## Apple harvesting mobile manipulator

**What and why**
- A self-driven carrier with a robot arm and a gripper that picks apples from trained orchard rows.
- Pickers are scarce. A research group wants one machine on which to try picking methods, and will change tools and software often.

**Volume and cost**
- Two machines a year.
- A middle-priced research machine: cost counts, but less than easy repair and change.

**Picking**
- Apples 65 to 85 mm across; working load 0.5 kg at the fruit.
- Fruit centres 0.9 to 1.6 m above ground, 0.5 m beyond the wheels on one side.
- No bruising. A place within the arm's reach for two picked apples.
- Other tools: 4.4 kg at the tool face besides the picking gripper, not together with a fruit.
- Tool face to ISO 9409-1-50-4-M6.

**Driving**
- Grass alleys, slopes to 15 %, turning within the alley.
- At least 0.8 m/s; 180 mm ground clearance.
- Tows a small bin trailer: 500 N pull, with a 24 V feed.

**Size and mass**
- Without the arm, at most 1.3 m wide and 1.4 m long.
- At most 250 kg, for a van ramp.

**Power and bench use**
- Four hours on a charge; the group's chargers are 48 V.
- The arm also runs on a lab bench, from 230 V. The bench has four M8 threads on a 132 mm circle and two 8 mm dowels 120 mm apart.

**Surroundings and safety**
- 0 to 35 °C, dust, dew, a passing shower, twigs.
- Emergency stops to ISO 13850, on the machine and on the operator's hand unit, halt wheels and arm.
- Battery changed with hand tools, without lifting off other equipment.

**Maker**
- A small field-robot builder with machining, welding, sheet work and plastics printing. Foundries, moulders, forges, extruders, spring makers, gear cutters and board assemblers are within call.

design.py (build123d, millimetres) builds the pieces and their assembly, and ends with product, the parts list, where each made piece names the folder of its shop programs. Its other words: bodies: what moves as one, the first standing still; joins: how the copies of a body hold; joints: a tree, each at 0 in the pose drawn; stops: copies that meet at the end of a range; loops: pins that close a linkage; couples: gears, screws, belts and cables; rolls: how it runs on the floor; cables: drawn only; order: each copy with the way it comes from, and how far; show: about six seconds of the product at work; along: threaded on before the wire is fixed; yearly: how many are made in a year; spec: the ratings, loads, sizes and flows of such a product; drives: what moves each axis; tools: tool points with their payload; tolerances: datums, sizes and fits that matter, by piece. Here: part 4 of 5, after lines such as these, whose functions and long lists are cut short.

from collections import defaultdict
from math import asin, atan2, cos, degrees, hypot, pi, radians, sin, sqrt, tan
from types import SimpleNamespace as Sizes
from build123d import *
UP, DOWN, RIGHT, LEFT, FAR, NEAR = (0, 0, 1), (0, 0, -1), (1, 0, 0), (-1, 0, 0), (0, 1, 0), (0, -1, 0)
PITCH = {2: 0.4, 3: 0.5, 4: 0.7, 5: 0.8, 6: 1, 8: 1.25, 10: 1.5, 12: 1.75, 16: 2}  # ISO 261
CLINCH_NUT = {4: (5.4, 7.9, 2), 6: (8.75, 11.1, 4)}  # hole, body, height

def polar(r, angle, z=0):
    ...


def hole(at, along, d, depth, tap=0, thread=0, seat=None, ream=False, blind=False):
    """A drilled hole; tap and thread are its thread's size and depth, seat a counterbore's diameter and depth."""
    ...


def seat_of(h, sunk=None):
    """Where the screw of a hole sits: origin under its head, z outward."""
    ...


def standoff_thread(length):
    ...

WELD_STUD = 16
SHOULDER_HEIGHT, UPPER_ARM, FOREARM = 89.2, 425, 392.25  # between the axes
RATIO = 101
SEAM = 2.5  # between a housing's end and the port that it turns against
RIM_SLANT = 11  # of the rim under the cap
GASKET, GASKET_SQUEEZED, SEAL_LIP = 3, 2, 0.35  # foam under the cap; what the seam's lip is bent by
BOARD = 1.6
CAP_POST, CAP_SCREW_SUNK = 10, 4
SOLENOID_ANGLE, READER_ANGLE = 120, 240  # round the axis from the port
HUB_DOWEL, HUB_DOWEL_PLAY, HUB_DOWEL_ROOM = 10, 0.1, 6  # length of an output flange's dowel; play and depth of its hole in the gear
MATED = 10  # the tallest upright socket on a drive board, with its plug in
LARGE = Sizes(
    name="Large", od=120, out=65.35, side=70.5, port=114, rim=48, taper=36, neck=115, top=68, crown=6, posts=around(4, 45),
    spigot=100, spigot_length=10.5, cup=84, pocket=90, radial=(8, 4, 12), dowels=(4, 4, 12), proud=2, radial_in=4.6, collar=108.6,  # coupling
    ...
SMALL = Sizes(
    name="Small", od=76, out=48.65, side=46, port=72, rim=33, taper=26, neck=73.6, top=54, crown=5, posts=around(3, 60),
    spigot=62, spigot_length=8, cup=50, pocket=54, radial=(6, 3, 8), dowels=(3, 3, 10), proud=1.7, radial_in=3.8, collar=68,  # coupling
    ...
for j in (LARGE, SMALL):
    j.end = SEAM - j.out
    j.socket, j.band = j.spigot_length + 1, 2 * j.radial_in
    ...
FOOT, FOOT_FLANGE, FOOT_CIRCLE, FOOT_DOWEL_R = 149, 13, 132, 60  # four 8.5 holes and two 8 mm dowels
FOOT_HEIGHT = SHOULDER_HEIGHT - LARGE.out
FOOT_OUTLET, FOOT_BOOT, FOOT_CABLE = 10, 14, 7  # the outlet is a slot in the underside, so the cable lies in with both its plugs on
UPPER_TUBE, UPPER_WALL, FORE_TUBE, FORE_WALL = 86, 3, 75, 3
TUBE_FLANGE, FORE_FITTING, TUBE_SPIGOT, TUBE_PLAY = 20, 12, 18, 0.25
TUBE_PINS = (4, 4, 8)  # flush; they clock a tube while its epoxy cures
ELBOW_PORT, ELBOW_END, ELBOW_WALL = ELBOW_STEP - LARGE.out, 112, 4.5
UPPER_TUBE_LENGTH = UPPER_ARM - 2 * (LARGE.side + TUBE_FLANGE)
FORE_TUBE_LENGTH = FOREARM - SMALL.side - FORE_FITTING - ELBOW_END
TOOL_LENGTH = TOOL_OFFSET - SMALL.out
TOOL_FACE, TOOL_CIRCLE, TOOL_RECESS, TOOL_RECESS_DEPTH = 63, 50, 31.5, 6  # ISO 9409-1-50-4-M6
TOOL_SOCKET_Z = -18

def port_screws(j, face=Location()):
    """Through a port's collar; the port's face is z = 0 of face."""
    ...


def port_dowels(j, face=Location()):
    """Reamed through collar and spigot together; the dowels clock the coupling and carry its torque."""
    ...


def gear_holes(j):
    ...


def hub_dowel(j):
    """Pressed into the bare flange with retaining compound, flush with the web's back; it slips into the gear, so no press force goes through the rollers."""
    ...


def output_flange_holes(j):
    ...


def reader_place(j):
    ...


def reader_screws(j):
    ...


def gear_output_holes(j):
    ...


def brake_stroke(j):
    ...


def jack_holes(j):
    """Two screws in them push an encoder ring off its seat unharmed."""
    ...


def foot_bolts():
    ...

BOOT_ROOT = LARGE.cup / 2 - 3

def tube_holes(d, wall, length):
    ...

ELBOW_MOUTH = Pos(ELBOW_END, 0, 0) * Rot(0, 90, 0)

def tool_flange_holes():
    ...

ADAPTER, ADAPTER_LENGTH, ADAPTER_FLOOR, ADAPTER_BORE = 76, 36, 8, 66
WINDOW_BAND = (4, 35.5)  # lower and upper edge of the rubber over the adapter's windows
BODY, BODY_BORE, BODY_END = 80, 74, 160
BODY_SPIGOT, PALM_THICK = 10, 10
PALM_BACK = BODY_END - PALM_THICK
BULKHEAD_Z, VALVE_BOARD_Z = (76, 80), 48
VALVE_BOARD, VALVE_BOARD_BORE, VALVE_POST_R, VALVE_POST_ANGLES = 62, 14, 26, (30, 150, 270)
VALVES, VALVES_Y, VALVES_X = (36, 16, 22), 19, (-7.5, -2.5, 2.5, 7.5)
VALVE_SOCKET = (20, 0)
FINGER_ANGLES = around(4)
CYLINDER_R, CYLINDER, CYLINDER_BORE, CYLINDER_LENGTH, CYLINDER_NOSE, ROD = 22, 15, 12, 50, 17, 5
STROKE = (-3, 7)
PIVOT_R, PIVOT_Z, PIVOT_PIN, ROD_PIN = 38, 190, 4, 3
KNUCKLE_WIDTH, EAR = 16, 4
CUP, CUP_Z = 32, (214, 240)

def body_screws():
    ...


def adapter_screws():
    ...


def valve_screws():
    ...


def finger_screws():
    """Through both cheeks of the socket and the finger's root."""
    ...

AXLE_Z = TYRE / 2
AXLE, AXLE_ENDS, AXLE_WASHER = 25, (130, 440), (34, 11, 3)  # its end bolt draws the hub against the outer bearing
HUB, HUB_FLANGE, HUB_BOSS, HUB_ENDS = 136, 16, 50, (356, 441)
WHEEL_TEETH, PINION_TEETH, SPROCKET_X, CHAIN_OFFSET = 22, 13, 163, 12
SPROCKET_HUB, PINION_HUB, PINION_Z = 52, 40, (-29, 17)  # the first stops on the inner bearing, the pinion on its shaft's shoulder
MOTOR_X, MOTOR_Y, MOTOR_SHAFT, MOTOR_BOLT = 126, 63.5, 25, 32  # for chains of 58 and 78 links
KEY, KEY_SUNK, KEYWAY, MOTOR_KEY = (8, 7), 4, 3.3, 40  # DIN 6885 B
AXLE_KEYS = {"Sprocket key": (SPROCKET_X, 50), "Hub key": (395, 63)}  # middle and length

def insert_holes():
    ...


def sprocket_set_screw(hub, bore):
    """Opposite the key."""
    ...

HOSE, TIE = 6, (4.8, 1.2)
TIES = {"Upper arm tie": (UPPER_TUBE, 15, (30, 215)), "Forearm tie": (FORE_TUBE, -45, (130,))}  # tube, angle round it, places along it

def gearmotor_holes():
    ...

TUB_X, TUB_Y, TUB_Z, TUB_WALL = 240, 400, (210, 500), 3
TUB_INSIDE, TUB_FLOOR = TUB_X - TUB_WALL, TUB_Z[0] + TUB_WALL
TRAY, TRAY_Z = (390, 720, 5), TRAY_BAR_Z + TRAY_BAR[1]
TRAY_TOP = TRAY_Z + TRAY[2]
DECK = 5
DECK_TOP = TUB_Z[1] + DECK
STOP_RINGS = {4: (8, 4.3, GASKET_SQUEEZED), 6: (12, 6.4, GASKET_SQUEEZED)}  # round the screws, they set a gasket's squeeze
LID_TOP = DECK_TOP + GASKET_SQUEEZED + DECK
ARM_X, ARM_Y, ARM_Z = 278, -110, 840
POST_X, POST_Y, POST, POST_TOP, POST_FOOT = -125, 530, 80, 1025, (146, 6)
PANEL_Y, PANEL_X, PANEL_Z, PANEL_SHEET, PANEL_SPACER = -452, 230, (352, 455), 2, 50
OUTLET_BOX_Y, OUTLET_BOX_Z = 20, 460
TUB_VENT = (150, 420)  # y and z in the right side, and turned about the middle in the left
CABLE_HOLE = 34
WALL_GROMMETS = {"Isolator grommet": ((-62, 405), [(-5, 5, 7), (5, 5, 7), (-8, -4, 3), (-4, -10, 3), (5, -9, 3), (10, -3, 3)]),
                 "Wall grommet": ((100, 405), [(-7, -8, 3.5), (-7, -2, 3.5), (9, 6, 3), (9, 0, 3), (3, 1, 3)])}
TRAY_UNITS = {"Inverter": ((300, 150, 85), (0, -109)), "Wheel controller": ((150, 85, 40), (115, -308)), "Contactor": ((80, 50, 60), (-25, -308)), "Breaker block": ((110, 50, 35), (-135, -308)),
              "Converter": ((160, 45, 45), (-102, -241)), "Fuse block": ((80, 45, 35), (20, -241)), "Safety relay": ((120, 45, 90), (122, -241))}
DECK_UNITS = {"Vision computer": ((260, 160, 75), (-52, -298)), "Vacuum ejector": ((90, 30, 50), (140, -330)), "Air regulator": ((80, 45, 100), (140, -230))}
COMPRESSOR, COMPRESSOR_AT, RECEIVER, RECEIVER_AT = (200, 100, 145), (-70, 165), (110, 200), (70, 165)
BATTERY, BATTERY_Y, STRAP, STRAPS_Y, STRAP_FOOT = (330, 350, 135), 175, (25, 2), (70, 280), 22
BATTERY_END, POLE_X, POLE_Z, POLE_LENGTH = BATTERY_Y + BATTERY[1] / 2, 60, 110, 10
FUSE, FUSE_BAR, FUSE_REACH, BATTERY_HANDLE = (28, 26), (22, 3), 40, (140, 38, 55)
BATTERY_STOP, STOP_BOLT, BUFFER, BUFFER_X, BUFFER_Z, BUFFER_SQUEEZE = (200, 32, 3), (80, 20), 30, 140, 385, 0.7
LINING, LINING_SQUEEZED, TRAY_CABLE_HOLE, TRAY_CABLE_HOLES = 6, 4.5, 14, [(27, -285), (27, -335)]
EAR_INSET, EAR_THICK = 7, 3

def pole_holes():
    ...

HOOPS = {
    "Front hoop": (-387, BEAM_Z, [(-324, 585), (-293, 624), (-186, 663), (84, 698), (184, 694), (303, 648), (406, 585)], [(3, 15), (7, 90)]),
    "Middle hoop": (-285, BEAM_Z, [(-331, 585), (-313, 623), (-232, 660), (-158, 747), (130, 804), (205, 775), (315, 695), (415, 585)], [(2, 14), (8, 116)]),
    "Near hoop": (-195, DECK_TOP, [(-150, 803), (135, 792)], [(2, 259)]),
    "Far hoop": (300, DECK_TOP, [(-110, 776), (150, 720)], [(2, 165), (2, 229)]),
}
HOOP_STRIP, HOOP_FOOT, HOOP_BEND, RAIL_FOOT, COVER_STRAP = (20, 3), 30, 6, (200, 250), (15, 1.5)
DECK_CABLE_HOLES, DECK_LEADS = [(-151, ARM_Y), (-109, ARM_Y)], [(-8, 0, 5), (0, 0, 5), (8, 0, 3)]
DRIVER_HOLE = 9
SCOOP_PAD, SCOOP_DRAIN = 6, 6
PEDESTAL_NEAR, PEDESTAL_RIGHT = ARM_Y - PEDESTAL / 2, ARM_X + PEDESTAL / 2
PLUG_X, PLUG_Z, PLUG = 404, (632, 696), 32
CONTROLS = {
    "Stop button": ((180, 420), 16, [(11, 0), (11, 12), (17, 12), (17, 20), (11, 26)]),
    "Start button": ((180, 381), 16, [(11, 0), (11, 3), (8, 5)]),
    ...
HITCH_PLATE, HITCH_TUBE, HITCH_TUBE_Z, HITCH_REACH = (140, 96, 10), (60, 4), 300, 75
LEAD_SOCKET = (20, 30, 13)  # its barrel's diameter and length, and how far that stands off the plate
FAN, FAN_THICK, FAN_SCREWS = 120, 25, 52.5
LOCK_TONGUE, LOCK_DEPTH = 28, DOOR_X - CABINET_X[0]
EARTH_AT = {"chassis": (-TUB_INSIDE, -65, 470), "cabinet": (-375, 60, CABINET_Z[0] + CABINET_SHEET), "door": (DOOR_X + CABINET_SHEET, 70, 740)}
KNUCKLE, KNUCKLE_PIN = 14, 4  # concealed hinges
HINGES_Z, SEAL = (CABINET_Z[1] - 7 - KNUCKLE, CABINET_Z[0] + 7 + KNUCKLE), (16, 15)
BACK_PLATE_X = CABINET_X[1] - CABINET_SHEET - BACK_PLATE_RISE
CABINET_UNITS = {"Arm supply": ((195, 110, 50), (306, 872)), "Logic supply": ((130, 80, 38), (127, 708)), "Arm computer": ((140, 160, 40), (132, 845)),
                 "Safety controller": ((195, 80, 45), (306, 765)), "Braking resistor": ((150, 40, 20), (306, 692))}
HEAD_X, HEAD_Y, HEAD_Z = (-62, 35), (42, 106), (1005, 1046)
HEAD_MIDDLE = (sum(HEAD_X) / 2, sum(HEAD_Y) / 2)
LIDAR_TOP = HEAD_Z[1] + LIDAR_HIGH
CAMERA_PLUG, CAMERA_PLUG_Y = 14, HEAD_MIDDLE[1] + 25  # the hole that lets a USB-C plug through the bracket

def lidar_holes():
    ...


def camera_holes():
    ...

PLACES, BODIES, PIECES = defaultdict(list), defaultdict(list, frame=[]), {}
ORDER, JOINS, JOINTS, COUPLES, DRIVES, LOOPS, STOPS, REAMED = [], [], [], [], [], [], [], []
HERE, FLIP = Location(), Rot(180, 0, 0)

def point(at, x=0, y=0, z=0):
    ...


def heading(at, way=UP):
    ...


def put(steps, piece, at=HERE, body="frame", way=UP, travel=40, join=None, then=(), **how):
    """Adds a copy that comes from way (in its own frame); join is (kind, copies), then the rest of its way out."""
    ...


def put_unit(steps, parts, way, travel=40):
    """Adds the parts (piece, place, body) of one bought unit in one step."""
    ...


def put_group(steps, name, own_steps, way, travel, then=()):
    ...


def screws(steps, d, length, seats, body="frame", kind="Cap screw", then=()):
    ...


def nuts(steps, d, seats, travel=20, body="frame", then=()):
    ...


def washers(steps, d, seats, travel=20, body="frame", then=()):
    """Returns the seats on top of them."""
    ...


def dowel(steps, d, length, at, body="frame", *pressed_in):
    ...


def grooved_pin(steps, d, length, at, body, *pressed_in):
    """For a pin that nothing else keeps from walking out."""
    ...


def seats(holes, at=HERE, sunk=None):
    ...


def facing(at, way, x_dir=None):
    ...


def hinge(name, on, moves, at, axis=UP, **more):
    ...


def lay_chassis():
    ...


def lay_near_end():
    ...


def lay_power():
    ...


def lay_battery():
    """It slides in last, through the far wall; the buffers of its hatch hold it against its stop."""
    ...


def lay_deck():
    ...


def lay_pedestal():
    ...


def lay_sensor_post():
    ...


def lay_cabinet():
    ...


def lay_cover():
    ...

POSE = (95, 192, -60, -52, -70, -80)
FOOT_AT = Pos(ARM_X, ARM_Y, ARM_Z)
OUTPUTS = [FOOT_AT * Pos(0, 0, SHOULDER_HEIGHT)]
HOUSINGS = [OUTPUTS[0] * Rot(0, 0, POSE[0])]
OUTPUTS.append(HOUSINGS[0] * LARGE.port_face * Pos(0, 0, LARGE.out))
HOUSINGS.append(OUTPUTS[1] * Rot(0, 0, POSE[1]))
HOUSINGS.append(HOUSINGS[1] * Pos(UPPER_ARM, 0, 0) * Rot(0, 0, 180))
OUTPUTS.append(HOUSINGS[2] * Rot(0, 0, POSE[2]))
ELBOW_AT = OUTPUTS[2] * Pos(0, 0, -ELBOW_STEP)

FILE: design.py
HOUSINGS.append(ELBOW_AT * Pos(FOREARM, 0, 0) * Rot(0, 180, 0))
for angle in POSE[3:]:
    OUTPUTS.append(HOUSINGS[-1] * Rot(0, 0, angle))
    HOUSINGS.append(OUTPUTS[-1] * Pos(0, 0, -SMALL.out) * SMALL.port_face.inverse())
UPPER_TUBE_AT, FORE_TUBE_AT = HOUSINGS[1] * LARGE.port_face * Pos(0, 0, TUBE_FLANGE), ELBOW_AT * ELBOW_MOUTH
TOOL_AT = OUTPUTS[5] * Pos(0, 0, -SMALL.out)
GRIPPER_AT = TOOL_AT * Pos(0, 0, -TOOL_LENGTH) * FLIP
AXES = ["base", "shoulder", "elbow", "wrist 1", "wrist 2", "wrist 3"]
LINKS = ["frame", "turret", "upper arm", "forearm", "first wrist link", "second wrist link", "hand"]
SIZES = [LARGE] * 3 + [SMALL] * 3


def links_of(n):
    """The bodies of joint n's housing and of its output: the first two housings ride on their own outputs."""
    return (LINKS[n + 1], LINKS[n]) if n < 2 else (LINKS[n], LINKS[n + 1])


def lay_joint(order, n, way):
    """Builds one joint aside, from the gear to the board, and brings it to the arm from way."""
    j, at, out, axis = SIZES[n], HOUSINGS[n], OUTPUTS[n], AXES[n]
    (body, driven), rotor, steps = links_of(n), f"{axis} rotor", []
    named = lambda piece: f"{j.name} {piece}"
    case = put(steps, named("housing"), at, body)
    stator = put(steps, named("stator"), at, body, DOWN, 80, ("glue", case))
    gear_steps = []
    _, spline, wave = put_unit(gear_steps, [(named("gear ring"), at, body), (named("gear output"), out, driven), (named("wave generator"), at, rotor)], heading(at))
    hub = put(gear_steps, named("rotor hub"), at, rotor, join=("press", wave))
    put(gear_steps, named("steady bush"), at * Pos(0, 0, j.disc_z + 4), rotor, join=("press", hub))
    magnets = put(gear_steps, named("rotor"), at, rotor, travel=50, join=("glue", hub))
    put_group(steps, f"{axis} gear", gear_steps, heading(at, DOWN), 100)
    screws(steps, *j.gear_screws[1:], seats(gear_holes(j), at, j.gear_z[0] - j.gear_z[1]), body)
    flange_steps = []
    flange = put(flange_steps, named("output flange"), out, driven)
    dowel(flange_steps, j.dowel, HUB_DOWEL, out * Pos(hub_dowel(j)) * Pos(0, 0, -j.web), driven, flange)
    tube = put(flange_steps, named("cable tube"), out, driven, DOWN, 112, ("glue", flange))
    put(flange_steps, named("seam seal"), out * Pos(0, 0, -j.out), driven, travel=10)
    put_group(steps, f"{axis} flange", flange_steps, heading(at, DOWN), 112)
    screws(steps, *j.hub_screws[1:], seats(output_flange_holes(j)[: j.hub_screws[0]], out), driven)
    star = put(steps, named("brake star"), at * Pos(0, 0, j.star_z[0]), f"{axis} brake star", travel=55)
    spring = put(steps, named("wave spring"), at * Pos(0, 0, j.star_z[1]), rotor, travel=55)
    put(steps, named("circlip"), at * Pos(0, 0, j.star_z[1] + j.spring), rotor, travel=55, join=("snap", hub))
    plate_steps, bearing_at = [], at * Pos(0, 0, j.bearing_z)
    plate = put(plate_steps, named("bearing plate"), at, body)
    outer, inner = put_unit(plate_steps, [(named("bearing outer ring"), bearing_at, body), (named("bearing inner ring"), bearing_at, rotor)], heading(at, DOWN), 25)
    JOINS.extend([[outer, plate, "glue"], [inner, hub, "press"]])
    brake, brake_at = f"{axis} brake pin", at * Pos(polar(j.solenoid_r, SOLENOID_ANGLE, j.plate_top))
    solenoid = put_unit(plate_steps, [(named("solenoid"), brake_at, body), (named("brake pin"), brake_at, brake)], heading(at), 16)
    put_group(steps, f"{axis} bearing plate", plate_steps, heading(at), 60)
    for a in j.posts:
        put(steps, named("post"), at * Pos(polar(j.post_r, a, j.shoulder + j.plate_flange)) * Rot(0, 0, a + 30), body, travel=55)
    put(steps, named("encoder disc"), at * Pos(0, 0, j.disc_z), rotor, join=("press", hub))
    put(steps, named("absolute ring"), out * Pos(0, 0, j.magnet_z), driven, join=("press", tube))
    reader = at * reader_place(j)
    put(steps, named("motor read head"), reader, body)
    put(steps, named("absolute read head"), reader * Pos(0, 0, j.reader[2]), body)
    screws(steps, *j.reader_screw, [reader * Pos(x, y, j.reader[2] + j.reader[3]) for x, y in reader_screws(j)], body)
    put(steps, named("drive board"), at * Pos(0, 0, j.board_z), body)
    for a in j.posts:
        put(steps, "Cap post", at * Pos(polar(j.post_r, a, j.board_z + BOARD)) * Rot(0, 0, a + 30), body, travel=25)
    put_group(order, f"{axis} joint", steps, way, 30)
    hinge(axis, LINKS[n], LINKS[n + 1], at, range=[-360, 360])
    hinge(rotor, body, rotor, at)
    hinge(f"{axis} brake slip", rotor, f"{axis} brake star", at, holds_by=[spring, star])
    # The coil holds the pin up, and its spring drops it when the supply fails
    JOINTS.append({"name": brake, "type": "slide", "on": body, "moves": brake, "at": point(brake_at), "axis": heading(at, DOWN), "range": [0, brake_stroke(j)], "holds_by": solenoid})
    STOPS.extend({"joint": brake, "at": end, "between": solenoid} for end in (0, brake_stroke(j)))
    COUPLES.append({"follows": rotor, "drive": axis, "ratio": RATIO if n < 2 else -RATIO, "between": [wave, spline], "unit": True})
    DRIVES.append({"joint": axis, "by": [stator, magnets], "rated": 108 if j is LARGE else 11, "peak": 150 if j is LARGE else 28, "speed": 180, "brake": True})


def lay_cap(n):
    """Goes on once its joint is coupled at both ends and the leads are plugged in."""
    j, at, body = SIZES[n], HOUSINGS[n], links_of(n)[0]
    put(ORDER, f"{j.name} gasket", at * j.rim_plane.location, body, way=(sin(radians(RIM_SLANT)), 0, cos(radians(RIM_SLANT))), travel=25)
    put(ORDER, f"{j.name} cap", at, body)
    screws(ORDER, 3, 12, [at * Pos(polar(j.post_r, a, j.top - CAP_SCREW_SUNK)) for a in j.posts], body)


def couple_port(steps, j, face, body, port, spigot):
    """Dowels and screws a port to the spigot in it, and hides both under a band; the dowels stand proud, to be drawn for service."""
    _, d, length = j.dowels
    for seat in seats(port_dowels(j), face, length - j.proud):
        dowel(steps, d, length, seat, body, port, spigot)
    screws(steps, *j.radial[1:], seats(port_screws(j), face), body, "Button screw")
    put(steps, f"{j.name} seam band", face * Pos(0, 0, -j.band), body, join=("press", port), in_place="opened")  # stretched on, and held by its own pull
    REAMED.append([name.rpartition("-")[0] for name in (port, spigot)])


def bond_tube(steps, piece, at, body, size, fittings):
    """Epoxy and pins at both ends; fittings are (piece, place, way), and the first one lies at the tube's origin."""
    _, pin, length = TUBE_PINS
    tube = put(steps, piece, at, body)
    ends = [put(steps, fitting, place, body, way, join=("glue", tube)) for fitting, place, way in fittings]
    for h in tube_holes(*size):
        grooved_pin(steps, pin, length, at * seat_of(h, length), body, tube, ends[h.at.Z > TUBE_SPIGOT])
    REAMED.extend([piece, fitting] for fitting, _, _ in fittings)
    return ends


def lay_arm():
    steps, ports = [], [at * j.port_face for at, j in zip(HOUSINGS, SIZES)]
    foot = put(steps, "Foot", FOOT_AT)
    put(steps, "Foot boot", FOOT_AT, way=DOWN, travel=15, join=("glue", foot))
    put_group(ORDER, "foot", steps, UP, 40)
    screws(ORDER, 8, 30, seats(foot_bolts(), FOOT_AT))
    steps = []
    lay_joint(steps, 0, UP)
    lay_joint(steps, 1, heading(ports[0]))
    couple_port(steps, LARGE, ports[0], LINKS[1], "Large housing-1", "Large output flange-2")
    put_group(ORDER, "base and shoulder", steps, UP, 30)
    couple_port(ORDER, LARGE, FOOT_AT * Pos(0, 0, FOOT_HEIGHT), "frame", foot, "Large output flange-1")
    lay_cap(0)

    steps = []
    lower, upper = bond_tube(steps, "Upper arm tube", UPPER_TUBE_AT, LINKS[2], (UPPER_TUBE, UPPER_WALL, UPPER_TUBE_LENGTH), [("Tube flange", port, DOWN) for port in ports[1:3]])
    put_group(ORDER, "upper arm tube", steps, heading(ports[1]), 30)
    couple_port(ORDER, LARGE, ports[1], LINKS[2], "Large housing-2", lower)
    lay_joint(ORDER, 2, heading(ports[1]))
    couple_port(ORDER, LARGE, ports[2], LINKS[2], "Large housing-3", upper)

    steps = []
    elbow, fitting = bond_tube(steps, "Forearm tube", FORE_TUBE_AT, LINKS[3], (FORE_TUBE, FORE_WALL, FORE_TUBE_LENGTH), [("Elbow", ELBOW_AT, LEFT), ("Forearm fitting", ports[3], DOWN)])
    put_group(ORDER, "forearm tube", steps, heading(ELBOW_AT, DOWN), 30)
    couple_port(ORDER, LARGE, ELBOW_AT * Pos(0, 0, ELBOW_PORT), LINKS[3], elbow, "Large output flange-3")

    steps = []
    lay_joint(steps, 3, UP)
    for n in (4, 5):
        lay_joint(steps, n, heading(ports[n], DOWN))
        couple_port(steps, SMALL, ports[n], LINKS[n], f"Small housing-{n - 2}", f"Small output flange-{n - 3}")
    put_group(ORDER, "wrist", steps, heading(ports[3], DOWN), 30)
    couple_port(ORDER, SMALL, ports[3], LINKS[3], "Small housing-1", fitting)
    flange = put(ORDER, "Tool flange", TOOL_AT, "hand", DOWN)
    couple_port(ORDER, SMALL, TOOL_AT, "hand", flange, "Small output flange-3")
    put(ORDER, "Tool socket", TOOL_AT * seat_of(tool_flange_holes()[5]), "hand", travel=10)
    dowel(ORDER, 6, 12, GRIPPER_AT * Pos(polar(TOOL_CIRCLE / 2, 270, -6.5)), "hand", flange)
    for n in range(1, len(AXES)):
        lay_cap(n)
    for (piece, (d, angle, places)), tube, at, body in zip(TIES.items(), ("Upper arm tube-1", "Forearm tube-1"), (UPPER_TUBE_AT, FORE_TUBE_AT), LINKS[2:]):
        for z in places:
            put(ORDER, piece, at * Rot(0, 0, angle) * Pos(0, -(d + HOSE) / 2, z), body, join=("tie", tube), in_place="tied")


def lay_finger(steps, n):
    at, finger, rod = GRIPPER_AT * Rot(0, 0, FINGER_ANGLES[n - 1]), f"finger {n}", f"cylinder {n}"
    shoulder = at * Pos(CYLINDER_R, 0, PALM_BACK)
    barrel, piston = put_unit(steps, [("Cylinder barrel", shoulder, "hand"), ("Piston rod", shoulder, rod)], heading(at, DOWN), 50)
    put(steps, "Thin nut M10", shoulder * Pos(0, 0, PALM_THICK) * Rot(0, 0, 30), "hand")
    own = []
    bracket = put(own, "Finger bracket", at, finger)
    put(own, "Finger", at, finger, join=("press", bracket))
    screws(own, 3, 30, seats(finger_screws(), at), finger)
    nuts(own, 3, [at * facing(h.at + h.along * h.depth, FAR, RIGHT) for h in finger_screws()], 8, finger)
    put_group(steps, finger, own, heading(at, RIGHT), 40)
    outside = KNUCKLE_WIDTH / 2 + 0.3 + EAR
    screws(steps, PIVOT_PIN, 30, [at * facing((PIVOT_R, -outside, PIVOT_Z), NEAR)], "hand")
    nuts(steps, PIVOT_PIN, [at * facing((PIVOT_R, outside, PIVOT_Z), FAR)], 8, "hand")
    grooved_pin(steps, ROD_PIN, KNUCKLE_WIDTH, at * facing((CYLINDER_R, -KNUCKLE_WIDTH / 2, PIVOT_Z), FAR), rod, piston)
    JOINTS.append({"name": rod, "type": "slide", "on": "hand", "moves": rod, "at": point(shoulder), "axis": heading(at), "range": list(STROKE)})
    hinge(finger, "hand", finger, at * Pos(PIVOT_R, 0, PIVOT_Z), FAR)
    LOOPS.append({"between": [finger, rod], "type": "slot", "at": point(at, CYLINDER_R, 0, PIVOT_Z), "axis": heading(at, FAR), "along": heading(at, RIGHT)})
    STOPS.extend({"joint": rod, "at": end, "between": [piston, barrel]} for end in STROKE)
    DRIVES.append({"joint": rod, "by": [barrel, piston], "rated": 45, "peak": 52, "speed": 60})


def lay_gripper():
    at, steps, palm_steps = GRIPPER_AT, [], []
    adapter = put(ORDER, "Gripper adapter", at, "hand")
    screws(ORDER, 6, 18, washers(ORDER, 6, seats(adapter_screws(), at), 40, "hand"), "hand")
    put(ORDER, "Window band", at, "hand", join=("press", adapter), in_place="opened")  # stretched on, like the seam bands
    put(palm_steps, "Palm", at, "hand")
    stem = put(palm_steps, "Cup stem", at, "hand")
    put(palm_steps, "Thin nut M10", at * Pos(0, 0, PALM_BACK) * FLIP, "hand")
    put(palm_steps, "Suction cup", at, "hand", join=("snap", stem))
    for n in range(1, len(FINGER_ANGLES) + 1):
        lay_finger(palm_steps, n)
    put(steps, "Gripper body", at, "hand")
    valves = at * Pos(0, VALVES_Y, BULKHEAD_Z[0]) * FLIP
    put(steps, "Valve island", valves, "hand", travel=45)
    screws(steps, 2.9, 16, [valves * Pos(x, 0, 8) for x, _ in valve_screws()], "hand")
    put(steps, "Valve board", at * Pos(0, 0, VALVE_BOARD_Z + BOARD) * FLIP, "hand")
    screws(steps, 2.9, 9.5, [at * Pos(polar(VALVE_POST_R, a, VALVE_BOARD_Z)) * FLIP for a in VALVE_POST_ANGLES], "hand")
    put_group(steps, "palm", palm_steps, heading(at), 70)
    screws(steps, 2.9, 9.5, seats(body_screws()[4:], at), "hand")
    put_group(ORDER, "gripper", steps, heading(at), 30)
    screws(ORDER, 2.9, 9.5, seats(body_screws()[:4], at), "hand")


WHEELS = [wheel for side in lay_chassis() for wheel in side]
lay_near_end()
lay_power()
lay_deck()
lay_pedestal()
lay_sensor_post()
lay_cover()
lay_cabinet()
lay_arm()
lay_gripper()
lay_battery()


# ---------------------------------------------------------------- what each piece is

ALUMINIUM, BLACK, GREY, BLUE = "aluminium", "black paint", "#8b9096 paint", "#9fd0ee paint"
JOINT_GREY, BLACK_PRINT = "#9a9ca0 paint", "black plastic"


def made(material, finish, *names, **more):
    PIECES.update({name: {"folder": name.lower().replace(" ", "_"), "material": material, "finish": finish, **more} for name in names})


def bought(names, text, finish, material, grams=None, threads=(), **more):
    for name in [names] if isinstance(names, str) else names:
        PIECES[name] = {"bought": text, "finish": finish, "material": material, **({"grams": grams} if grams else {}), **({"threads": list(threads)} if threads else {}), **more}


def male(d, start, end, pitch=None):
    return {"male": True, "d": d, "pitch": pitch or PITCH[d], "from": [0, 0, start], "to": [0, 0, end]}


def female(d, start, end, pitch=None):
    return {**male(d, start, end, pitch), "male": False}


def threads_of(holes):
    return [{"male": False, "d": h.d, "pitch": PITCH[h.d], "from": list(h.at), "to": list(h.at + h.along * h.depth)} for h in holes]


made("mild steel S235", BLACK, "Tub", "Side plate", "Outlet side plate", "Rider plate", "Hitch backing", "Axle stub", "Bearing pad", "Top bar", "Tray bar", "Motor bracket", "Hatch", "Hitch plate", "Hitch tube", "Drop plate", "Cabinet foot")
made("steel DC01", BLACK, "Switch panel")
made("steel DC01", GREY, "Cabinet shell", "Cabinet end", "Door frame", "Door", "Back plate", "Hanger")
made("steel C45", "steel", "Half axle")
made("aluminium 5052-H32", ALUMINIUM, "Tray", "Deck", "Deck lid", "Battery strap", "Battery stop", *HOOPS, "Scoop plate")
made("aluminium 6063-T6", ALUMINIUM, "Rail", "Arm beam", "Cabinet beam", "Far cabinet beam", "Post beam", "Pedestal")
made("aluminium 6061-T6", ALUMINIUM, "Wheel hub", "Pedestal base", "Pedestal top", "Foot", "Upper arm tube", "Forearm tube", "Tube flange", "Forearm fitting", "Tool flange")
made("aluminium 6061-T6", BLACK, "Post", "Post foot")
made("aluminium A356", JOINT_GREY, "Elbow")
made("fabric", "#38353f fabric", "Cover", "Skirt", "Flap")
made("PA12", BLACK_PRINT, "Vent cover", "Head bracket", "Camera bracket", "Gripper adapter", "Gripper body")
made("PA12", "#33363b plastic", "Scoop")
made("PA12", BLUE, "Pendant case", "Pendant back")
made("PA12", "#20a8d8 plastic", "Palm")
made("PA12", "white plastic", "Finger bracket")
made("TPU", "white rubber", "Finger")
made("foam", "black foam", "Hatch gasket", "Lid gasket")
made("FR4", "green", "Valve board")

# Gear size, grams of its three parts, motor and its grams, bearing, brake spring's force
for j, size, gear_grams, motor, motor_grams, bearing, newtons in ((LARGE, 25, (900, 400, 150), "85 x 22, 48 V, 0.13 N m/A, 1.6 N m rated, 2.2 N m peak", (430, 110), 6805, 450), (SMALL, 14, (270, 120, 30), "50 x 14, 48 V, 0.13 N m/A, 0.25 N m rated, 0.4 N m peak", (85, 25), 6802, 80)):
    n, solenoid = j.name, j.solenoid
    made("aluminium A356", JOINT_GREY, f"{n} housing")
    made("aluminium 6061-T6", ALUMINIUM, f"{n} output flange", f"{n} bearing plate", f"{n} cable tube")
    made("steel C45", "steel", f"{n} rotor hub")
    made("spring steel", "steel", f"{n} brake star")
    made("PA12", BLUE, f"{n} cap")
    made("foam", "black foam", f"{n} gasket")
    made("FR4", "green", f"{n} drive board")
    gear = f"hollow strain wave reducer size {size}, ratio {RATIO}, with crossed roller bearing"
    for part, grams in zip(("gear ring", "gear output", "wave generator"), gear_grams):
        bought(f"{n} {part}", gear, "steel", "steel", grams, threads_of(gear_output_holes(j)) if part == "gear output" else ())
    bought(f"{n} stator", f"frameless brushless motor {motor}", "copper", "steel", motor_grams[0])
    bought(f"{n} rotor", f"frameless brushless motor {motor}", "steel", "steel", motor_grams[1])
    PIECES.update({f"{n} bearing {part} ring": {"bought": f"BEARING {bearing}"} for part in ("outer", "inner")})
    bought([f"{n} solenoid", f"{n} brake pin"], f"brake solenoid {solenoid[0]} mm, 12 V 1.5 W, with hardened spring-applied pin", "zinc steel", "steel")
    PIECES[f"{n} solenoid"]["threads"] = [male(solenoid[2], 0, j.bearing_z - j.plate_top + 1)]
    bought(f"{n} steady bush", f"dry plain bush {j.tube[0]} x {j.steady[0]} x {j.steady[1]}", "white plastic", "PTFE")
    bought(f"{n} wave spring", f"nested wave spring for a {j.star[2]} mm shaft, {j.spring + 1.5:g} mm free, {newtons} N at {j.spring} mm", "blackened steel", "spring steel")
    bought(f"{n} circlip", f"circlip DIN 471 {j.star[2]} x {j.clip}", "blackened steel", "spring steel", flexible=True)
    bought(f"{n} encoder disc", f"incremental magnetic encoder ring {j.encoder}, on a steel hub with jacking threads, bored {j.bearing[0]} +0/-0.008", "blackened steel", "steel", threads=threads_of(jack_holes(j)))
    bought(f"{n} absolute ring", f"absolute magnetic encoder ring {j.encoder}, on a steel hub with jacking threads", "blackened steel", "steel", threads=threads_of(jack_holes(j)))
    bought(f"{n} motor read head", f"incremental encoder read head for ring {j.encoder}, 3.3 V", BLACK_PRINT, "PBT-GF30")
    bought(f"{n} absolute read head", f"absolute encoder read head for ring {j.encoder}, 3.3 V", BLACK_PRINT, "PBT-GF30")
    bought(f"{n} seam seal", f"lipped face seal {j.port + 1} x {SEAM}", "black rubber", "rubber NBR")
    bought(f"{n} seam band", f"lipped rubber cover band {j.port} x {j.band:g}", "#c4c6c8 rubber", "rubber EPDM")
    bought(f"{n} post", f"hexagon spacer M3 x {j.post}, male and female", "zinc steel", "steel", threads=[male(3, 0, -10), female(3, j.post, j.post - standoff_thread(j.post))])
bought("Cap post", f"hexagon spacer M3 x {CAP_POST}, male and female", "zinc steel", "steel", threads=[male(3, 0, -6), female(3, CAP_POST, CAP_POST - standoff_thread(CAP_POST))])
bought("Panel spacer", f"hexagon spacer M4 x {PANEL_SPACER}, male and female", "zinc steel", "steel", threads=[male(4, 0, -10), female(4, PANEL_SPACER, PANEL_SPACER - standoff_thread(PANEL_SPACER))])
bought("Foot boot", f"strain relief boot, moulded on a {FOOT_CABLE} mm cable", "black rubber", "rubber EPDM")
bought(TIES, f"cable tie {TIE[0]} x 370", "white plastic", "PA6")
bought("Tool socket", "eight-pin M8 panel socket, 30 V 1.5 A", "chrome", "brass", threads=[male(8, 0, -7)])

bought(["Cylinder barrel", "Piston rod"], "single-acting air cylinder, bore 12, stroke 10, 6 bar, spring extended", "stainless steel", "stainless steel", 18)
PIECES["Cylinder barrel"]["threads"] = [male(10, 0, CYLINDER_NOSE, 1)]
PIECES["Thin nut M10"] = {"bought": "ISO4035 M10x1", "finish": "zinc steel"}
bought("Cup stem", "bulkhead stem M10x1 with a barbed head for a suction cup", ALUMINIUM, "aluminium", threads=[male(10, PALM_BACK - 14, BODY_END, 1)])
bought("Suction cup", f"bellows suction cup {CUP} mm", "#2070c0 rubber", "silicone")
bought("Valve island", "island of four 3/2 solenoid valves, 12 V 0.35 W", "grey plastic", "PBT-GF30", 35)
bought("Window band", f"rubber sleeve for a {ADAPTER} mm tube, {WINDOW_BAND[1] - WINDOW_BAND[0]:g} wide, slit for three lines", "black rubber", "rubber EPDM")

bought("Tyre", "all-terrain tyre 21x7-10", "#38342f rubber", "rubber NR", 5200)
bought("Rim", "aluminium rim 10x5.5, 4/110", ALUMINIUM, "aluminium", 1900)
bought("Flange bearing housing", "flange bearing UCFL205", "#2f4f3f paint", "cast iron", 440)
bought("Flange bearing insert", "flange bearing UCFL205", "steel", "steel", 200, threads_of(insert_holes()))
PIECES["Set screw M6x6"] = {"bought": "ISO4026 M6x6"}
PIECES.update({f"Washer M{d}": {"bought": f"ISO7089 M{d}", "finish": "zinc steel"} for d in (6, 10, 12)})
bought("Washer M8", "large washer ISO 7093 M8", "zinc steel", "steel")
bought("Axle washer", "extra large washer ISO 7094 M10", "zinc steel", "steel")
for name, length in (("Motor key", MOTOR_KEY), *[(name, length) for name, (_, length) in AXLE_KEYS.items()]):
    bought(name, f"parallel key DIN 6885 B {KEY[0]} x {KEY[1]} x {length}", "steel", "steel")
bought("Wheel sprocket", f"sprocket 08B-1, {WHEEL_TEETH} teeth, bored {AXLE} with keyway", "blackened steel", "steel", threads=threads_of([sprocket_set_screw(HUB_BOSS, AXLE)]))
bought("Motor sprocket", f"double sprocket for two 08B-1 chains, {PINION_TEETH} teeth, bored {MOTOR_SHAFT} with keyway", "blackened steel", "steel", threads=threads_of([sprocket_set_screw(PINION_HUB, MOTOR_SHAFT)]))
bought("Short chain", "roller chain 08B-1, 58 links", "blackened steel", "steel")
bought("Long chain", "roller chain 08B-1, 78 links", "blackened steel", "steel")
bought("Chain rider", "chain rider for 08B-1, polyethylene shoe on a steel core, for an M10 bolt", "white plastic", "steel", 70)
gearmotor = "brushless geared motor 48 V 750 W, 3000 rpm, 50:1, 105 N m rated, 150 N m peak, with encoder and power-off brake"
bought("Gearmotor case", gearmotor, "#404448 paint", "aluminium", 7800, threads_of(gearmotor_holes()))
bought("Gearmotor shaft", gearmotor, "steel", "steel")
bought("Battery", "LiFePO4 battery 48 V 50 Ah with protection board, thermistor and handle", "#284a80 plastic", "ABS", 22000, threads_of(pole_holes()))
bought("Pole washer", "conical spring washer DIN 6796 M8", "zinc steel", "spring steel")
PIECES.update({f"Cap screw M8x{length}": {"bought": f"ISO4762 M8x{length}", "finish": "zinc steel"} for length in (12, 16)})
bought("Main fuse", "terminal fuse 80 A 58 V in a covered holder with insulated stud, for an M8 pole", BLACK_PRINT, "PA6", 90)
bought("Pole cap", "insulating cap for an M8 terminal bolt", "black rubber", "rubber EPDM")
bought("Battery buffer", f"rubber buffer {BUFFER} x {TUB_Y + GASKET_SQUEEZED - BATTERY_END:g}", "black rubber", "rubber NR")
for name, text, finish, grams in (
    ("Inverter", "sine inverter 48 V to 230 V, 1000 W", "#2a62a8 paint", 3000),
    ("Wheel controller", "two-channel brushless motor controller 48 V, 2 x 40 A, with brake outputs", BLACK, 600),
    ("Contactor", "contactor 48 V 100 A, 24 V coil", BLACK_PRINT, 400),
    ("Breaker block", "distribution block 58 V with return bar and manual-reset breakers of 30, 25, 15 and 2 A", BLACK_PRINT, 200),
    ("Converter", "converter 48 V to 24 V, 480 W", ALUMINIUM, 600),
    ("Fuse block", "blade fuse block 32 V with return bar and fuses of 10, 5, 2, 2 and 1 A", BLACK_PRINT, 100),
    ("Safety relay", "two-channel safety relay 24 V", "yellow plastic", 250),
    ("Vision computer", "fanless computer with graphics processor, 24 V 90 W, with sensor and valve outputs limited to 1 A", "#404448 paint", 3200),
    ("Vacuum ejector", "vacuum ejector with 24 V solenoid valve and vacuum switch", "grey plastic", 150),
    ("Air regulator", "air filter and regulator, 6 bar, with pressure sensor", "grey plastic", 300),
    ("Compressor", "oil-free air compressor 24 V 200 W, 8 bar, on rubber mounts", "#404448 paint", 3500),
    ("Air receiver", "air receiver 1.5 l, 10 bar, with relief valve and pressure switch", "#2a62a8 paint", 1400),
    ("Outlet box", "outlet box 230 V with earth and residual current breaker", "#d8dadc plastic", 450),
    ("Arm supply", "power supply 230 V to 48 V, 600 W", ALUMINIUM, 1500),
    ("Logic supply", "power supply 230 V to 12 V, 100 W", ALUMINIUM, 400),
    ("Arm computer", "single-board computer in its cover, 12 V 25 W", ALUMINIUM, 600),
    ("Safety controller", "safety controller with terminals, bus master and 48 V contactor", "yellow plastic", 700),
    ("Braking resistor", "braking resistor 10 ohm 100 W with chopper", ALUMINIUM, 250),
):
    bought(name, text, finish, "PA6" if "plastic" in finish else "aluminium", grams)
for name, text, finish in (
    ("Stop button", "emergency stop button, two channels", "red plastic"),
    ("Start button", "push button 24 V", "stainless steel"),
    ("Lamp button", "lit push button 24 V", "#8c96dc plastic"),
    ("Charging socket", "charging socket 58 V 20 A with cap", "#1878d8 plastic"),
    ("Isolator", "battery isolator switch 48 V 100 A", "#a8ac98 plastic"),
    ("Reset button", "reset push button 24 V", "stainless steel"),
    ("Data socket", "network panel socket with dust cap", "#30a0e0 plastic"),
    ("Battery gauge", "battery gauge 48 V", "#5c746c plastic"),
):
    bought(name, text, finish, "PA6", 40, [male(CONTROLS[name][1], 0, -14, 1.5)])
bought("Pendant stop", "emergency stop button, two channels, for a pendant", "red plastic", "PA6", 30, [male(16, 0, -14, 1.5)])
bought("Pendant power", "lit push button 12 V", "stainless steel", "PA6", 20, [male(16, 0, -14, 1.5)])
bought("Touch screen", "12 inch touch screen with its controller, 12 V 8 W", "#30506c plastic", "glass", 800)
bought("Screen tape", "double-sided foam tape 6 x 0.8", "black foam", "foam")
bought("Strap lining", f"self-adhesive foam strip {STRAP[0]} x {LINING} with a slip face", "black foam", "foam")
bought("Scoop pad", f"self-adhesive closed-cell foam sheet {SCOOP_PAD} mm", "#33363b foam", "foam")
for size, (outer, bore, high) in STOP_RINGS.items():
    bought(f"Stop ring M{size}", f"spacer ring {outer} x {bore} x {high}", "stainless steel", "stainless steel")

for names, kind, d, wall in ((["Tray grommet"], "open", TRAY_CABLE_HOLE, TRAY[2]), (["Deck grommet"], "sealing membrane", CABLE_HOLE, DECK), (WALL_GROMMETS, "sealing membrane", CABLE_HOLE, TUB_WALL), (["Blind grommet"], "blind", DRIVER_HOLE, DECK)):
    bought(names, f"{kind} grommet for a {d} mm hole in {wall} mm sheet", "black rubber", "rubber EPDM")
bought("Panel nut M16", "panel nut M16x1.5", BLACK_PRINT, "PA6", threads=[female(16, 0, 4, 1.5)])
bought("Panel nut M22", "panel nut M22x1.5", BLACK_PRINT, "PA6", threads=[female(22, 0, 4, 1.5)])
PIECES["Cable gland"] = {"bought": "GLAND M16", "finish": BLACK_PRINT}
PIECES.update({f"Clinch nut M{d}": {"bought": f"CLINCH M{d}"} for d in CLINCH_NUT})
bought("Earth stud", f"earth weld stud M6 x {WELD_STUD} with its nuts", "copper", "steel")
bought("Stay stud", f"weld stud M6 x {WELD_STUD} with its nuts", "zinc steel", "steel")
bought("Foot sleeve", "spacer sleeve 14 x 9 x 46", "zinc steel", "steel")
bought("Fan", "fan 120 x 25, 12 V 2 W", BLACK_PRINT, "PBT-GF30", 130)
bought("Chassis fan", "fan 120 x 25, 24 V 4 W, IP55", BLACK_PRINT, "PBT-GF30", 160)
bought("Filter mat", "filter mat 116 x 10", "black foam", "foam")
bought("Handle", "bow handle 132 mm, M6", BLACK_PRINT, "PA6-GF30", 90)
bought("Door seal", f"foam door seal {SEAL[0]} x {SEAL[1]}", "black rubber", "foam")
bought("Lock case", "quarter-turn lock M16 with friction ring", BLACK, "zinc", threads=[male(16, 0, -18, 1.5)])
bought("Lock spindle", "quarter-turn lock M16 with friction ring", BLACK, "zinc", threads=[female(4, LOCK_DEPTH - 2.9, LOCK_DEPTH + 7)])
bought("Lock tongue", f"tongue {LOCK_TONGUE} mm for a quarter-turn lock", "zinc steel", "steel")
bought("Frame knuckle", f"weld-on hinge knuckle that takes a {KNUCKLE_PIN} mm pin", BLACK, "steel")
bought("Door knuckle", f"weld-on hinge knuckle that turns on a {KNUCKLE_PIN} mm pin", BLACK, "steel")
bought("Slot nut", "slot nut M6 for an 8 mm slot", "zinc steel", "steel", threads=threads_of([hole((0, 0, 0), FAR, 6, 8)]))
bought("Arm plug", "round connector pair 48 V 20 A with bus contacts", "white plastic", "PA6", 70)
bought("Towing eye", "towing eye M16", "#7f96b8 paint", "steel", threads=[male(16, 0, -34)])
bought("Lead socket", "capped trailer socket 24 V", "white plastic", "PA6", 30)
bought("Cover strap", f"hook-and-loop webbing strap {COVER_STRAP[0]} mm", "black fabric", "fabric")
bought("Eyelet", "curtain eyelet 42 mm", "stainless steel", "stainless steel", 12)
bought("Eyelet washer", "washer for a curtain eyelet 42 mm", "stainless steel", "stainless steel", 8)
bought("Lidar", "lidar, 70 degree field, 24 V 8 W", "#d4d6d4 paint", "aluminium", 580, threads_of(lidar_holes()))
bought("Camera", "colour and depth camera, USB 5 V 3 W", "#e4e4e4 paint", "aluminium", 115, threads_of(camera_holes()))


# ---------------------------------------------------------------- cables and air lines

CABLES, BEND = [], 3.25  # least radius, in diameters
BLACK_LEAD, RED_LEAD, PALE_LEAD, BLUE_LEAD = "black rubber", "red rubber", "#e6e4d8 plastic", "#3c8cd8 plastic"
EARTH_LEAD, STOP_LEAD = "#7cb030 rubber", "yellow rubber"
OVER_DECK, COMPUTER_BACK = 525, DECK_UNITS["Vision computer"][1][1] + DECK_UNITS["Vision computer"][0][1] / 2


def on(body, *points, at=HERE):
    return [(body, (at * Pos(p)).position) for p in points]


def cable(d, finish, way, hangs=False):
    """Lays a cable along corners (body, point); where it hangs free it takes them as widely as it can."""
    bodies, points = zip(*way)
    legs = [b - a for a, b in zip(points, points[1:])]
    wants = [0, *[BEND * d * tan(radians(a.get_angle(b)) / 2) + 0.01 for a, b in zip(legs, legs[1:])], 0]
    through = [(bodies[0], points[0], legs[0])]
    for k, (a, b) in enumerate(zip(legs, legs[1:]), 1):
        cut = wants[k] * min(a.length / (wants[k - 1] + wants[k]), b.length / (wants[k] + wants[k + 1]), 20 if hangs else 1.5)
        through += [(bodies[k], points[k] - a.normalized() * cut, a), (bodies[k], points[k] + b.normalized() * cut, b)]
    through.append((bodies[-1], points[-1], legs[-1]))
    kept = [spot for spot, after in zip(through, through[1:]) if (after[1] - spot[1]).length > d / 4] + through[-1:]
    CABLES.append({"d": d, "finish": finish, "through": [[body, [round(v, 2) for v in p], [round(v, 4) for v in way.normalized()]] for body, p, way in kept]})


def lead(d, finish, *points, at=HERE, body="frame", hangs=False):
    cable(d, finish, on(body, *points, at=at), hangs)


def arch_over(a, b, z):
    return [a, (*a[:2], z), (*b[:2], z), b]


def top_of(name, x=0, y=0):
    """A terminal on the top of a unit."""
    (size, at), floor = next((units[name], z) for units, z in ((TRAY_UNITS, TRAY_TOP), (DECK_UNITS, LID_TOP), (CABINET_UNITS, 0)) if name in units)
    return (BACK_PLATE_X - size[2], at[0] + x, at[1] + y) if name in CABINET_UNITS else (at[0] + x, at[1] + y, floor + size[2])


CORES = {1: RED_LEAD, -1: BLACK_LEAD, 0: BLUE_LEAD}  # of the joints' bus, side by side: 48 V, its return and the RS-485 pair
THIN_LEAD, CORE_PITCH = 1.5, 1.45  # a signal lead's diameter; the cores' spacing, in diameters
TOOL_CORE, TOOL_PLUG_PITCH = 1, 1.25  # the tool's 12 V runs in cores of 0.14 mm2


def core_size(j, side):
    return j.bus if side else THIN_LEAD


def to_socket(j, name, rise_at, d, across=(0, 0)):
    """Comes up past the board at rise_at and bends into a lying plug, or arches over an upright one."""
    face, end = j.board_z + BOARD, Vector(j.sockets[name]) + Vector(across)
    if name in j.lying:
        mouth, z = end + polar(j.plug[0], j.lying[name]), face + j.plug[1]
        return [(*rise_at[:2], z), (mouth.X, mouth.Y, z)]
    return arch_over((*rise_at[:2], face), (end.X, end.Y, face), face + MATED + BEND * d)[1:]


def to_bus(j, name, rise_at, side):
    return to_socket(j, name if side else f"{name} data", rise_at, core_size(j, side), polar(-side * j.plug[2] / 2, j.lying[name] + 90))


def through_axis(n, side, onward, to_tool=False):
    """A core from joint n's board down its hollow axis; it twists in the tube, and leaves it spread along onward's y."""
    j, (body, driven), aside = SIZES[n], links_of(n), -side * CORE_PITCH * SIZES[n].bus
    mouth = Vector(point(HOUSINGS[n], z=j.hub_z[0])) + Vector(heading(onward, FAR)) * aside
    over_board = to_socket(j, "tool", (aside, 0), TOOL_CORE, (-side * TOOL_PLUG_PITCH / 2, 0)) if to_tool else to_bus(j, "axis", polar(aside, j.lying["axis"] + 90), side)
    return on(body, *over_board[::-1], at=HOUSINGS[n]) + [(driven, mouth)]


def through_port(n, side):
    """A core from joint n's board over its flat, through the window and onto the port's axis."""
    j, aside = SIZES[n], -side * CORE_PITCH * SIZES[n].bus
    (x, y), near, far = j.drop
    return on(links_of(n)[0], *to_bus(j, "port", (x, y + aside), side)[::-1], (near[0], aside, near[1]), (far[0], aside, far[1]), (far[0], aside, 0), at=HOUSINGS[n])


def wire_joint(n):
    j, place = SIZES[n], {"at": HOUSINGS[n], "body": links_of(n)[0]}
    slot, middle, slant = (j.lead_slot[1] + j.land / 2) / 2, (j.plate_top + j.board_z) / 2, 4 * j.phase
    for k in (-1, 0, 1):
        low, high = (tuple(Vector(polar(r, j.lead_angle)) + polar(1.2 * k * j.phase, j.lead_angle + 90))[:2] for r in (slot, j.lead_rise))
        lead(j.phase, RED_LEAD, (*low, j.stator_z[1]), (*low, middle - slant), (*high, middle + slant / 2), *to_socket(j, "motor", high, j.phase, (0, k * j.motor_pitch)), **place)
    notch, z = j.board / 2 - 2, j.plate_top + j.solenoid[1] / 2
    lead(THIN_LEAD, BLUE_LEAD, polar(j.solenoid_r + j.solenoid[0] / 2, SOLENOID_ANGLE, z), polar(notch, SOLENOID_ANGLE, z), *to_socket(j, "brake", polar(notch, SOLENOID_ANGLE), THIN_LEAD), **place)
    for across, high in ((-1, j.reader[2] / 2), (1, j.reader[2] + j.reader[3] / 2)):
        start, rise = (tuple((Rot(0, 0, READER_ANGLE) * Pos(r, across, j.plate_top + high)).position) for r in (j.encoder / 2 + 0.6 + j.reader[0], notch))
        lead(THIN_LEAD, BLACK_LEAD, start, rise, *to_socket(j, "encoders", rise, THIN_LEAD, polar(across, READER_ANGLE + 90)), **place)


def wire_arm():
    """Each lead is made up with its plugs, which pass the tubes and windows one after the other; the foot's cable sheds its sheath behind the boot."""
    outlet, plug = ARM_Z + FOOT_OUTLET / 2, PEDESTAL_NEAR - PLUG / 2 - 1
    lead(FOOT_CABLE, PALE_LEAD, (PLUG_X, plug, PLUG_Z[1]), (PLUG_X, plug, 750), (394, ARM_Y, outlet), (ARM_X + FOOT / 2 + FOOT_BOOT, ARM_Y, outlet), (ARM_X + BOOT_ROOT, ARM_Y, outlet), hangs=True)
    for side, finish in CORES.items():
        large, small, aside = core_size(LARGE, side), core_size(SMALL, side), -side * CORE_PITCH
        cable(large, finish, through_axis(0, side, FOOT_AT) + on("frame", (0, aside * LARGE.bus, FOOT_OUTLET / 2), (BOOT_ROOT, -side * LARGE.bus, FOOT_OUTLET / 2), at=FOOT_AT))
        cable(large, finish, through_port(0, side) + through_axis(1, side, HOUSINGS[0])[::-1])
        cable(large, finish, through_port(1, side) + on("upper arm", (UPPER_ARM / 2, 0, aside * LARGE.bus), at=HOUSINGS[1]) + through_port(2, side)[::-1])
        cable(small, finish, through_axis(2, side, ELBOW_AT) + on("forearm", (0, aside * LARGE.bus, 0), at=ELBOW_AT) + through_port(3, side)[::-1])
        for n in (3, 4):
            cable(small, finish, through_axis(n, side, HOUSINGS[n + 1]) + through_port(n + 1, side)[::-1])
        cable(TOOL_CORE if side else small, finish, through_axis(5, side, TOOL_AT, to_tool=bool(side)) + on("hand", (0, aside * SMALL.bus, TOOL_SOCKET_Z), (30.5, -side, TOOL_SOCKET_Z), at=TOOL_AT))
    for n in range(len(AXES)):
        wire_joint(n)


def wire_gripper():
    place, socket, tee = {"at": GRIPPER_AT, "body": "hand"}, -TOOL_LENGTH - TOOL_SOCKET_Z, BULKHEAD_Z[1] + 10
    lead(3.5, BLACK_LEAD, (44.5, 0, socket), (58, 0, socket), (58, 0, 21), (*VALVE_SOCKET, 21), (*VALVE_SOCKET, VALVE_BOARD_Z), **place)
    for x in VALVES_X:
        lead(2, RED_LEAD, (x, VALVES_Y, VALVE_BOARD_Z + BOARD), (x, VALVES_Y, BULKHEAD_Z[0] - VALVES[2]), **place)
    for a, (x, y) in zip(FINGER_ANGLES, ((3, 0), (0, 3), (-3, 0), (0, -3))):
        port = PALM_BACK - 10  # at the rod's end: air shuts the finger, the spring opens it
        beside = [tuple((Rot(0, 0, a) * Pos(CYLINDER_R, CYLINDER / 2 + off, z)).position) for off, z in ((9.5, tee), (9.5, port), (0, port))]
        lead(2.5, BLUE_LEAD, (x, VALVES_Y + y, BULKHEAD_Z[0]), (x, VALVES_Y + y, tee), *beside, **place)


def air_line(d, source, lane, aside, inside):
    """From its source on the deck into the gripper. Only the three ties hold it to the arm: it hangs free in a loop behind the pedestal
    for base and shoulder, in one for the elbow, and in one for all three wrist joints. With the lines on, the controller keeps each axis to half a turn either way."""
    x, y, z = source
    off, in_tie = Pos(aside / 3, -aside, aside / 2), (5, 1.3) if aside else (0, 0)
    deck = [source, (x, y, z + 28), (lane, y, z + 28), (lane, y, OVER_DECK), (lane, -20 - aside, OVER_DECK), (lane - 15, -20 - aside, 567), (228, -20 - aside, 567), (228, -20 - aside, 620)]
    (low, high), (fore,) = PLACES["Upper arm tie"], PLACES["Forearm tie"]
    way = [
        *on("frame", *deck), *on("frame", (250, 150, 620), (250, 150, 700), (220, -10, 700), (214, -40, 770), (160, -50, 850), at=off), *on("turret", (205, -45, 965), at=off),
        *on("upper arm", (*in_tie, -20), (*in_tie, 0), at=low), *on("upper arm", (*in_tie, 0), (*in_tie, 25), at=high), *on("upper arm", (240, 15, 1335), (105, -10, 1290), (175, -70, 1228), at=off),
        *on("forearm", (400, -135, 1222), (500, -135, 1240), (545, -85, 1285), at=off), *on("forearm", *[(*in_tie, z) for z in (-25, 0, 25)], at=fore), *on("forearm", (540, 0, 1160), (480, 0, 1100), at=off),
        *on("first wrist link", (550, 50, 1020), (660, 125, 1060), at=off),
    ]
    cable(d, PALE_LEAD, way + on("hand", (-aside, -95, 21), *inside, at=GRIPPER_AT), hangs=True)


def wire_air():
    air_line(HOSE, top_of("Vacuum ejector", -20), 70, 0, [(0, -2, 21), (0, -2, VALVE_BOARD_Z - 4), (0, -2, 90), (0, 0, 110), (0, 0, PALM_BACK - 14)])
    air_line(4, top_of("Air regulator", 15), 190, 6, [(-3, 3.5, 21), (-3, 3.5, 60), (-3, VALVES_Y - VALVES[1] / 2, 71)])
    head, tank = (COMPRESSOR_AT[0], COMPRESSOR_AT[1] + 50, DECK_TOP + COMPRESSOR[2]), DECK_TOP + RECEIVER[0] + 6
    lead(6, BLUE_LEAD, *arch_over(head, (RECEIVER_AT[0], head[1], tank), head[2] + 30))
    lead(6, BLUE_LEAD, *arch_over((RECEIVER_AT[0], 120, tank), top_of("Air regulator", -15, 10), tank + 30))
    lead(6, BLUE_LEAD, *arch_over(top_of("Air regulator", 0, -12), top_of("Vacuum ejector", 15), tank + 15))


def through_wall(name, k):
    """Where the kth lead of a grommet passes the near wall: x and z."""
    (x, z), leads = WALL_GROMMETS[name]
    return x + leads[k][0], z + leads[k][1]


def through_deck(n, k, start, z):
    """From a terminal up to z, across and through the kth hole of deck grommet n."""
    x, y = DECK_CABLE_HOLES[n][0] + DECK_LEADS[k][0], DECK_CABLE_HOLES[n][1] + DECK_LEADS[k][1]
    return [start, (*start[:2], z), (x, y, z), (x, y, OVER_DECK)]


def to_computer(d, way):
    lead(d, BLACK_LEAD, *way, (way[-1][0], COMPUTER_BACK, OVER_DECK))


def wire_power():
    """Battery, fuse, isolator and breaker block; the block's live row is the near one, its return bar the far one."""
    pole, behind, post = TRAY_TOP + POLE_Z, PANEL_Y + 28, BATTERY_END + POLE_LENGTH
    live, back = ([top_of("Breaker block", x, y) for x in (-30, -10, 10, 30)] for y in (-14, 14))
    return_to, fuse, (x_in, z), (x_out, _) = top_of("Wheel controller", -45, 25), post + FUSE[1] / 2, through_wall("Isolator grommet", 0), through_wall("Isolator grommet", 1)
    lead(7, RED_LEAD, (-POLE_X - FUSE_REACH - FUSE[0] / 2, fuse, pole), (-200, fuse, pole), (-200, -360, z), (x_in, -360, z), (x_in, behind, z))
    lead(7, RED_LEAD, (x_out, behind, z), (x_out, live[3][1], z), (*live[3][:2], z), live[3])
    lead(7, RED_LEAD, *arch_over(live[2], top_of("Contactor", -15, -12), 440))
    lead(7, RED_LEAD, *arch_over(top_of("Contactor", 15), top_of("Wheel controller", -45), 440))
    lead(7, BLACK_LEAD, (POLE_X + 10, post - 5, pole), (200, post - 5, pole), (200, return_to[1], 445), (*return_to[:2], 445), return_to)
    lead(7, BLACK_LEAD, *arch_over(top_of("Wheel controller", -56, 32), back[3], 435))
    for finish, start, x in ((RED_LEAD, live[1], -100), (BLACK_LEAD, back[1], -120)):
        lead(7, finish, *arch_over(start, top_of("Inverter", x, -55), 460))
    for finish, start, x in ((RED_LEAD, live[0], -56), (BLACK_LEAD, back[0], -48)):
        lead(4, finish, *arch_over(start, top_of("Converter", x, 12), 430 + x + 56))
    for k, (finish, end) in enumerate(((RED_LEAD, top_of("Breaker block", 20, -5)), (BLACK_LEAD, top_of("Breaker block", 20, 5)))):  # charging socket
        (x, z), y, socket = through_wall("Wall grommet", k), -375 + 6 * k, CONTROLS["Charging socket"][0][0]
        lead(3.5, finish, (socket, behind, z), (socket, behind + 12, z), (x, behind + 12, z), (x, y, z), (x, y, z + 55), (end[0], y, z + 55), (*end[:2], z + 55), end)
    start = top_of("Inverter", -120, 20)
    lead(7, BLACK_LEAD, start, (*start[:2], OUTLET_BOX_Z), (-180, start[1], OUTLET_BOX_Z), (-180, OUTLET_BOX_Y, OUTLET_BOX_Z), (-TUB_X - 8, OUTLET_BOX_Y, OUTLET_BOX_Z))
    x, y, z = EARTH_AT["chassis"]
    lead(4, EARTH_LEAD, (-131, y, top_of("Inverter")[2]), (-131, y, z), (x + WELD_STUD, y, z))


def wire_chassis():
    behind, wall, fused = PANEL_Y + 28, -TUB_Y + 25, [top_of("Fuse block", x, 12) for x in (-18, -6, 6, 18)]
    for finish, y in ((RED_LEAD, -12), (BLACK_LEAD, -4)):
        lead(4, finish, *arch_over(top_of("Converter", 50, y), top_of("Fuse block", -18, y), 420))
    lead(5, BLACK_LEAD, *through_deck(1, 0, fused[0], 472), (-130, -60, OVER_DECK), (-130, 30, OVER_DECK), (-70, 30, OVER_DECK), (-70, 105, OVER_DECK))
    to_computer(5, through_deck(1, 1, fused[1], 466))
    lead(3, BLACK_LEAD, *arch_over(fused[3], top_of("Safety relay", -35, 12), 455))
    for side in (1, -1):
        for finish, aside in ((RED_LEAD, 0), (BLACK_LEAD, 3)):
            start, x, z = top_of("Fuse block", 6 + 3 * side, 18 - aside), side * (TUB_INSIDE - FAN_THICK / 2), 458 + 4 * side - aside
            lead(2, finish, start, (*start[:2], z), (x, start[1] + 25 * side, z), (x, side * TUB_VENT[0] - FAN / 2, z))
    right = [(84, -165, 305), (84, -100, 330), (84, -8, 330), (-100, -6, 330), (-100, MOTOR_Y - 32, AXLE_Z + 32)]
    for (x, y), terminal, z, way in zip(TRAY_CABLE_HOLES, (10, -27), (305, AXLE_Z), (right, [(110, -255, AXLE_Z), (110, -MOTOR_Y - 45, AXLE_Z)])):
        lead(9, BLACK_LEAD, *arch_over(top_of("Wheel controller", -15, terminal), (x, y, z), 422), *way)
    for k, name in enumerate(("Stop button", "Start button", "Lamp button")):
        (x, z), lane, through, end = CONTROLS[name][0], 182 + 5 * k, through_wall("Wall grommet", k + 2), top_of("Safety relay", 30, 5 * k)
        across = [(x, behind + 12, z), (through[0], behind + 12, through[1])] * (k < 2)
        lead(3, BLACK_LEAD, (x, behind, z), *across, (through[0], wall, through[1]), (lane, wall, 455), (lane, end[1], 455), (*end[:2], 455), end)
    relay, (x, y) = top_of("Safety relay", -15, -15), (DECK_CABLE_HOLES[1][0] + DECK_LEADS[2][0], ARM_Y)
    for k, (name, way) in enumerate((
        ("Battery gauge", [(-110, wall + 12, 401), (-110, wall + 12, 372), (-120, -333, 372)]),
        ("Reset button", [(-182, wall, 395), (-182, wall, 480), (-182, relay[1], 480), (*relay[:2], 480), relay]),
        ("Data socket", [(-57, wall, 486), (x, y - 40, 486), (x, y, 486), (x, y, OVER_DECK), (x, COMPUTER_BACK, OVER_DECK)]),
    ), 2):
        at, (across, z) = CONTROLS[name][0], through_wall("Isolator grommet", k)
        lead(3, BLACK_LEAD, (at[0], behind, at[1]), (at[0], behind + 12, at[1]), (-105, behind + 12, z), (across, behind + 12, z), (across, wall + 12 * (name == "Battery gauge"), z), *way)
    lead(3, BLACK_LEAD, *arch_over(top_of("Safety relay", 40, -15), top_of("Contactor", 0, 8), 470))
    to_computer(3, through_deck(0, 2, top_of("Wheel controller", 40, 10), 490))
    for name, z in (("Vacuum ejector", 530), ("Air regulator", 545)):
        ((wide, _, _), (x, y)), ((length, _, _), (middle, _)) = DECK_UNITS[name], DECK_UNITS["Vision computer"]
        lead(3, BLACK_LEAD, (middle + length / 2 - 2 * EAR_INSET, y, z), (x - wide / 2 + 2 * EAR_INSET, y, z))
    lead(5, BLACK_LEAD, (COMPRESSOR_AT[0] + 45, 140, DECK_TOP + 55), (RECEIVER_AT[0] - RECEIVER[0] / 2, 140, DECK_TOP + 60))
    for d, lane, (y, z), x in ((5, -170, (HEAD_MIDDLE[1], 1085), HEAD_X[0]), (4, -163, (CAMERA_PLUG_Y, LIDAR_TOP + 20), HEAD_MIDDLE[0] - 4)):  # lidar and camera
        lead(d, BLACK_LEAD, (POST_X + x, POST_Y + y, z), (lane - 42, POST_Y + y, z), (lane - 42, POST_Y + 60, 960), (lane + 15, POST_Y + 52, 880), (lane + 15, POST_Y + 52, 535), (lane, 480, 535), (lane + 7, COMPUTER_BACK, 535))


def wire_hitch():
    """The trailer socket's lead leaves by the grommet, drops behind the switch panel and runs down the wall beside the hitch plate."""
    (x, z), start = through_wall("Isolator grommet", 5), top_of("Fuse block", 18, -12)
    socket = point(PLACES["Lead socket"][0], 0, LEAD_SOCKET[1] / 2, LEAD_SOCKET[2])
    inside, outside, down = 48 - TUB_Y, -TUB_Y - 14, (-HITCH_PLATE[0] / 2 - 10, -TUB_Y - 3)
    lead(3, BLACK_LEAD, *arch_over(start, (start[0], inside, z), 450), (x, inside, z), (x, outside, z), (x, outside, z - 24), (*down, PANEL_Z[0] + 14), (*down, socket[2]), (socket[0], socket[1] + 20, socket[2]), socket)
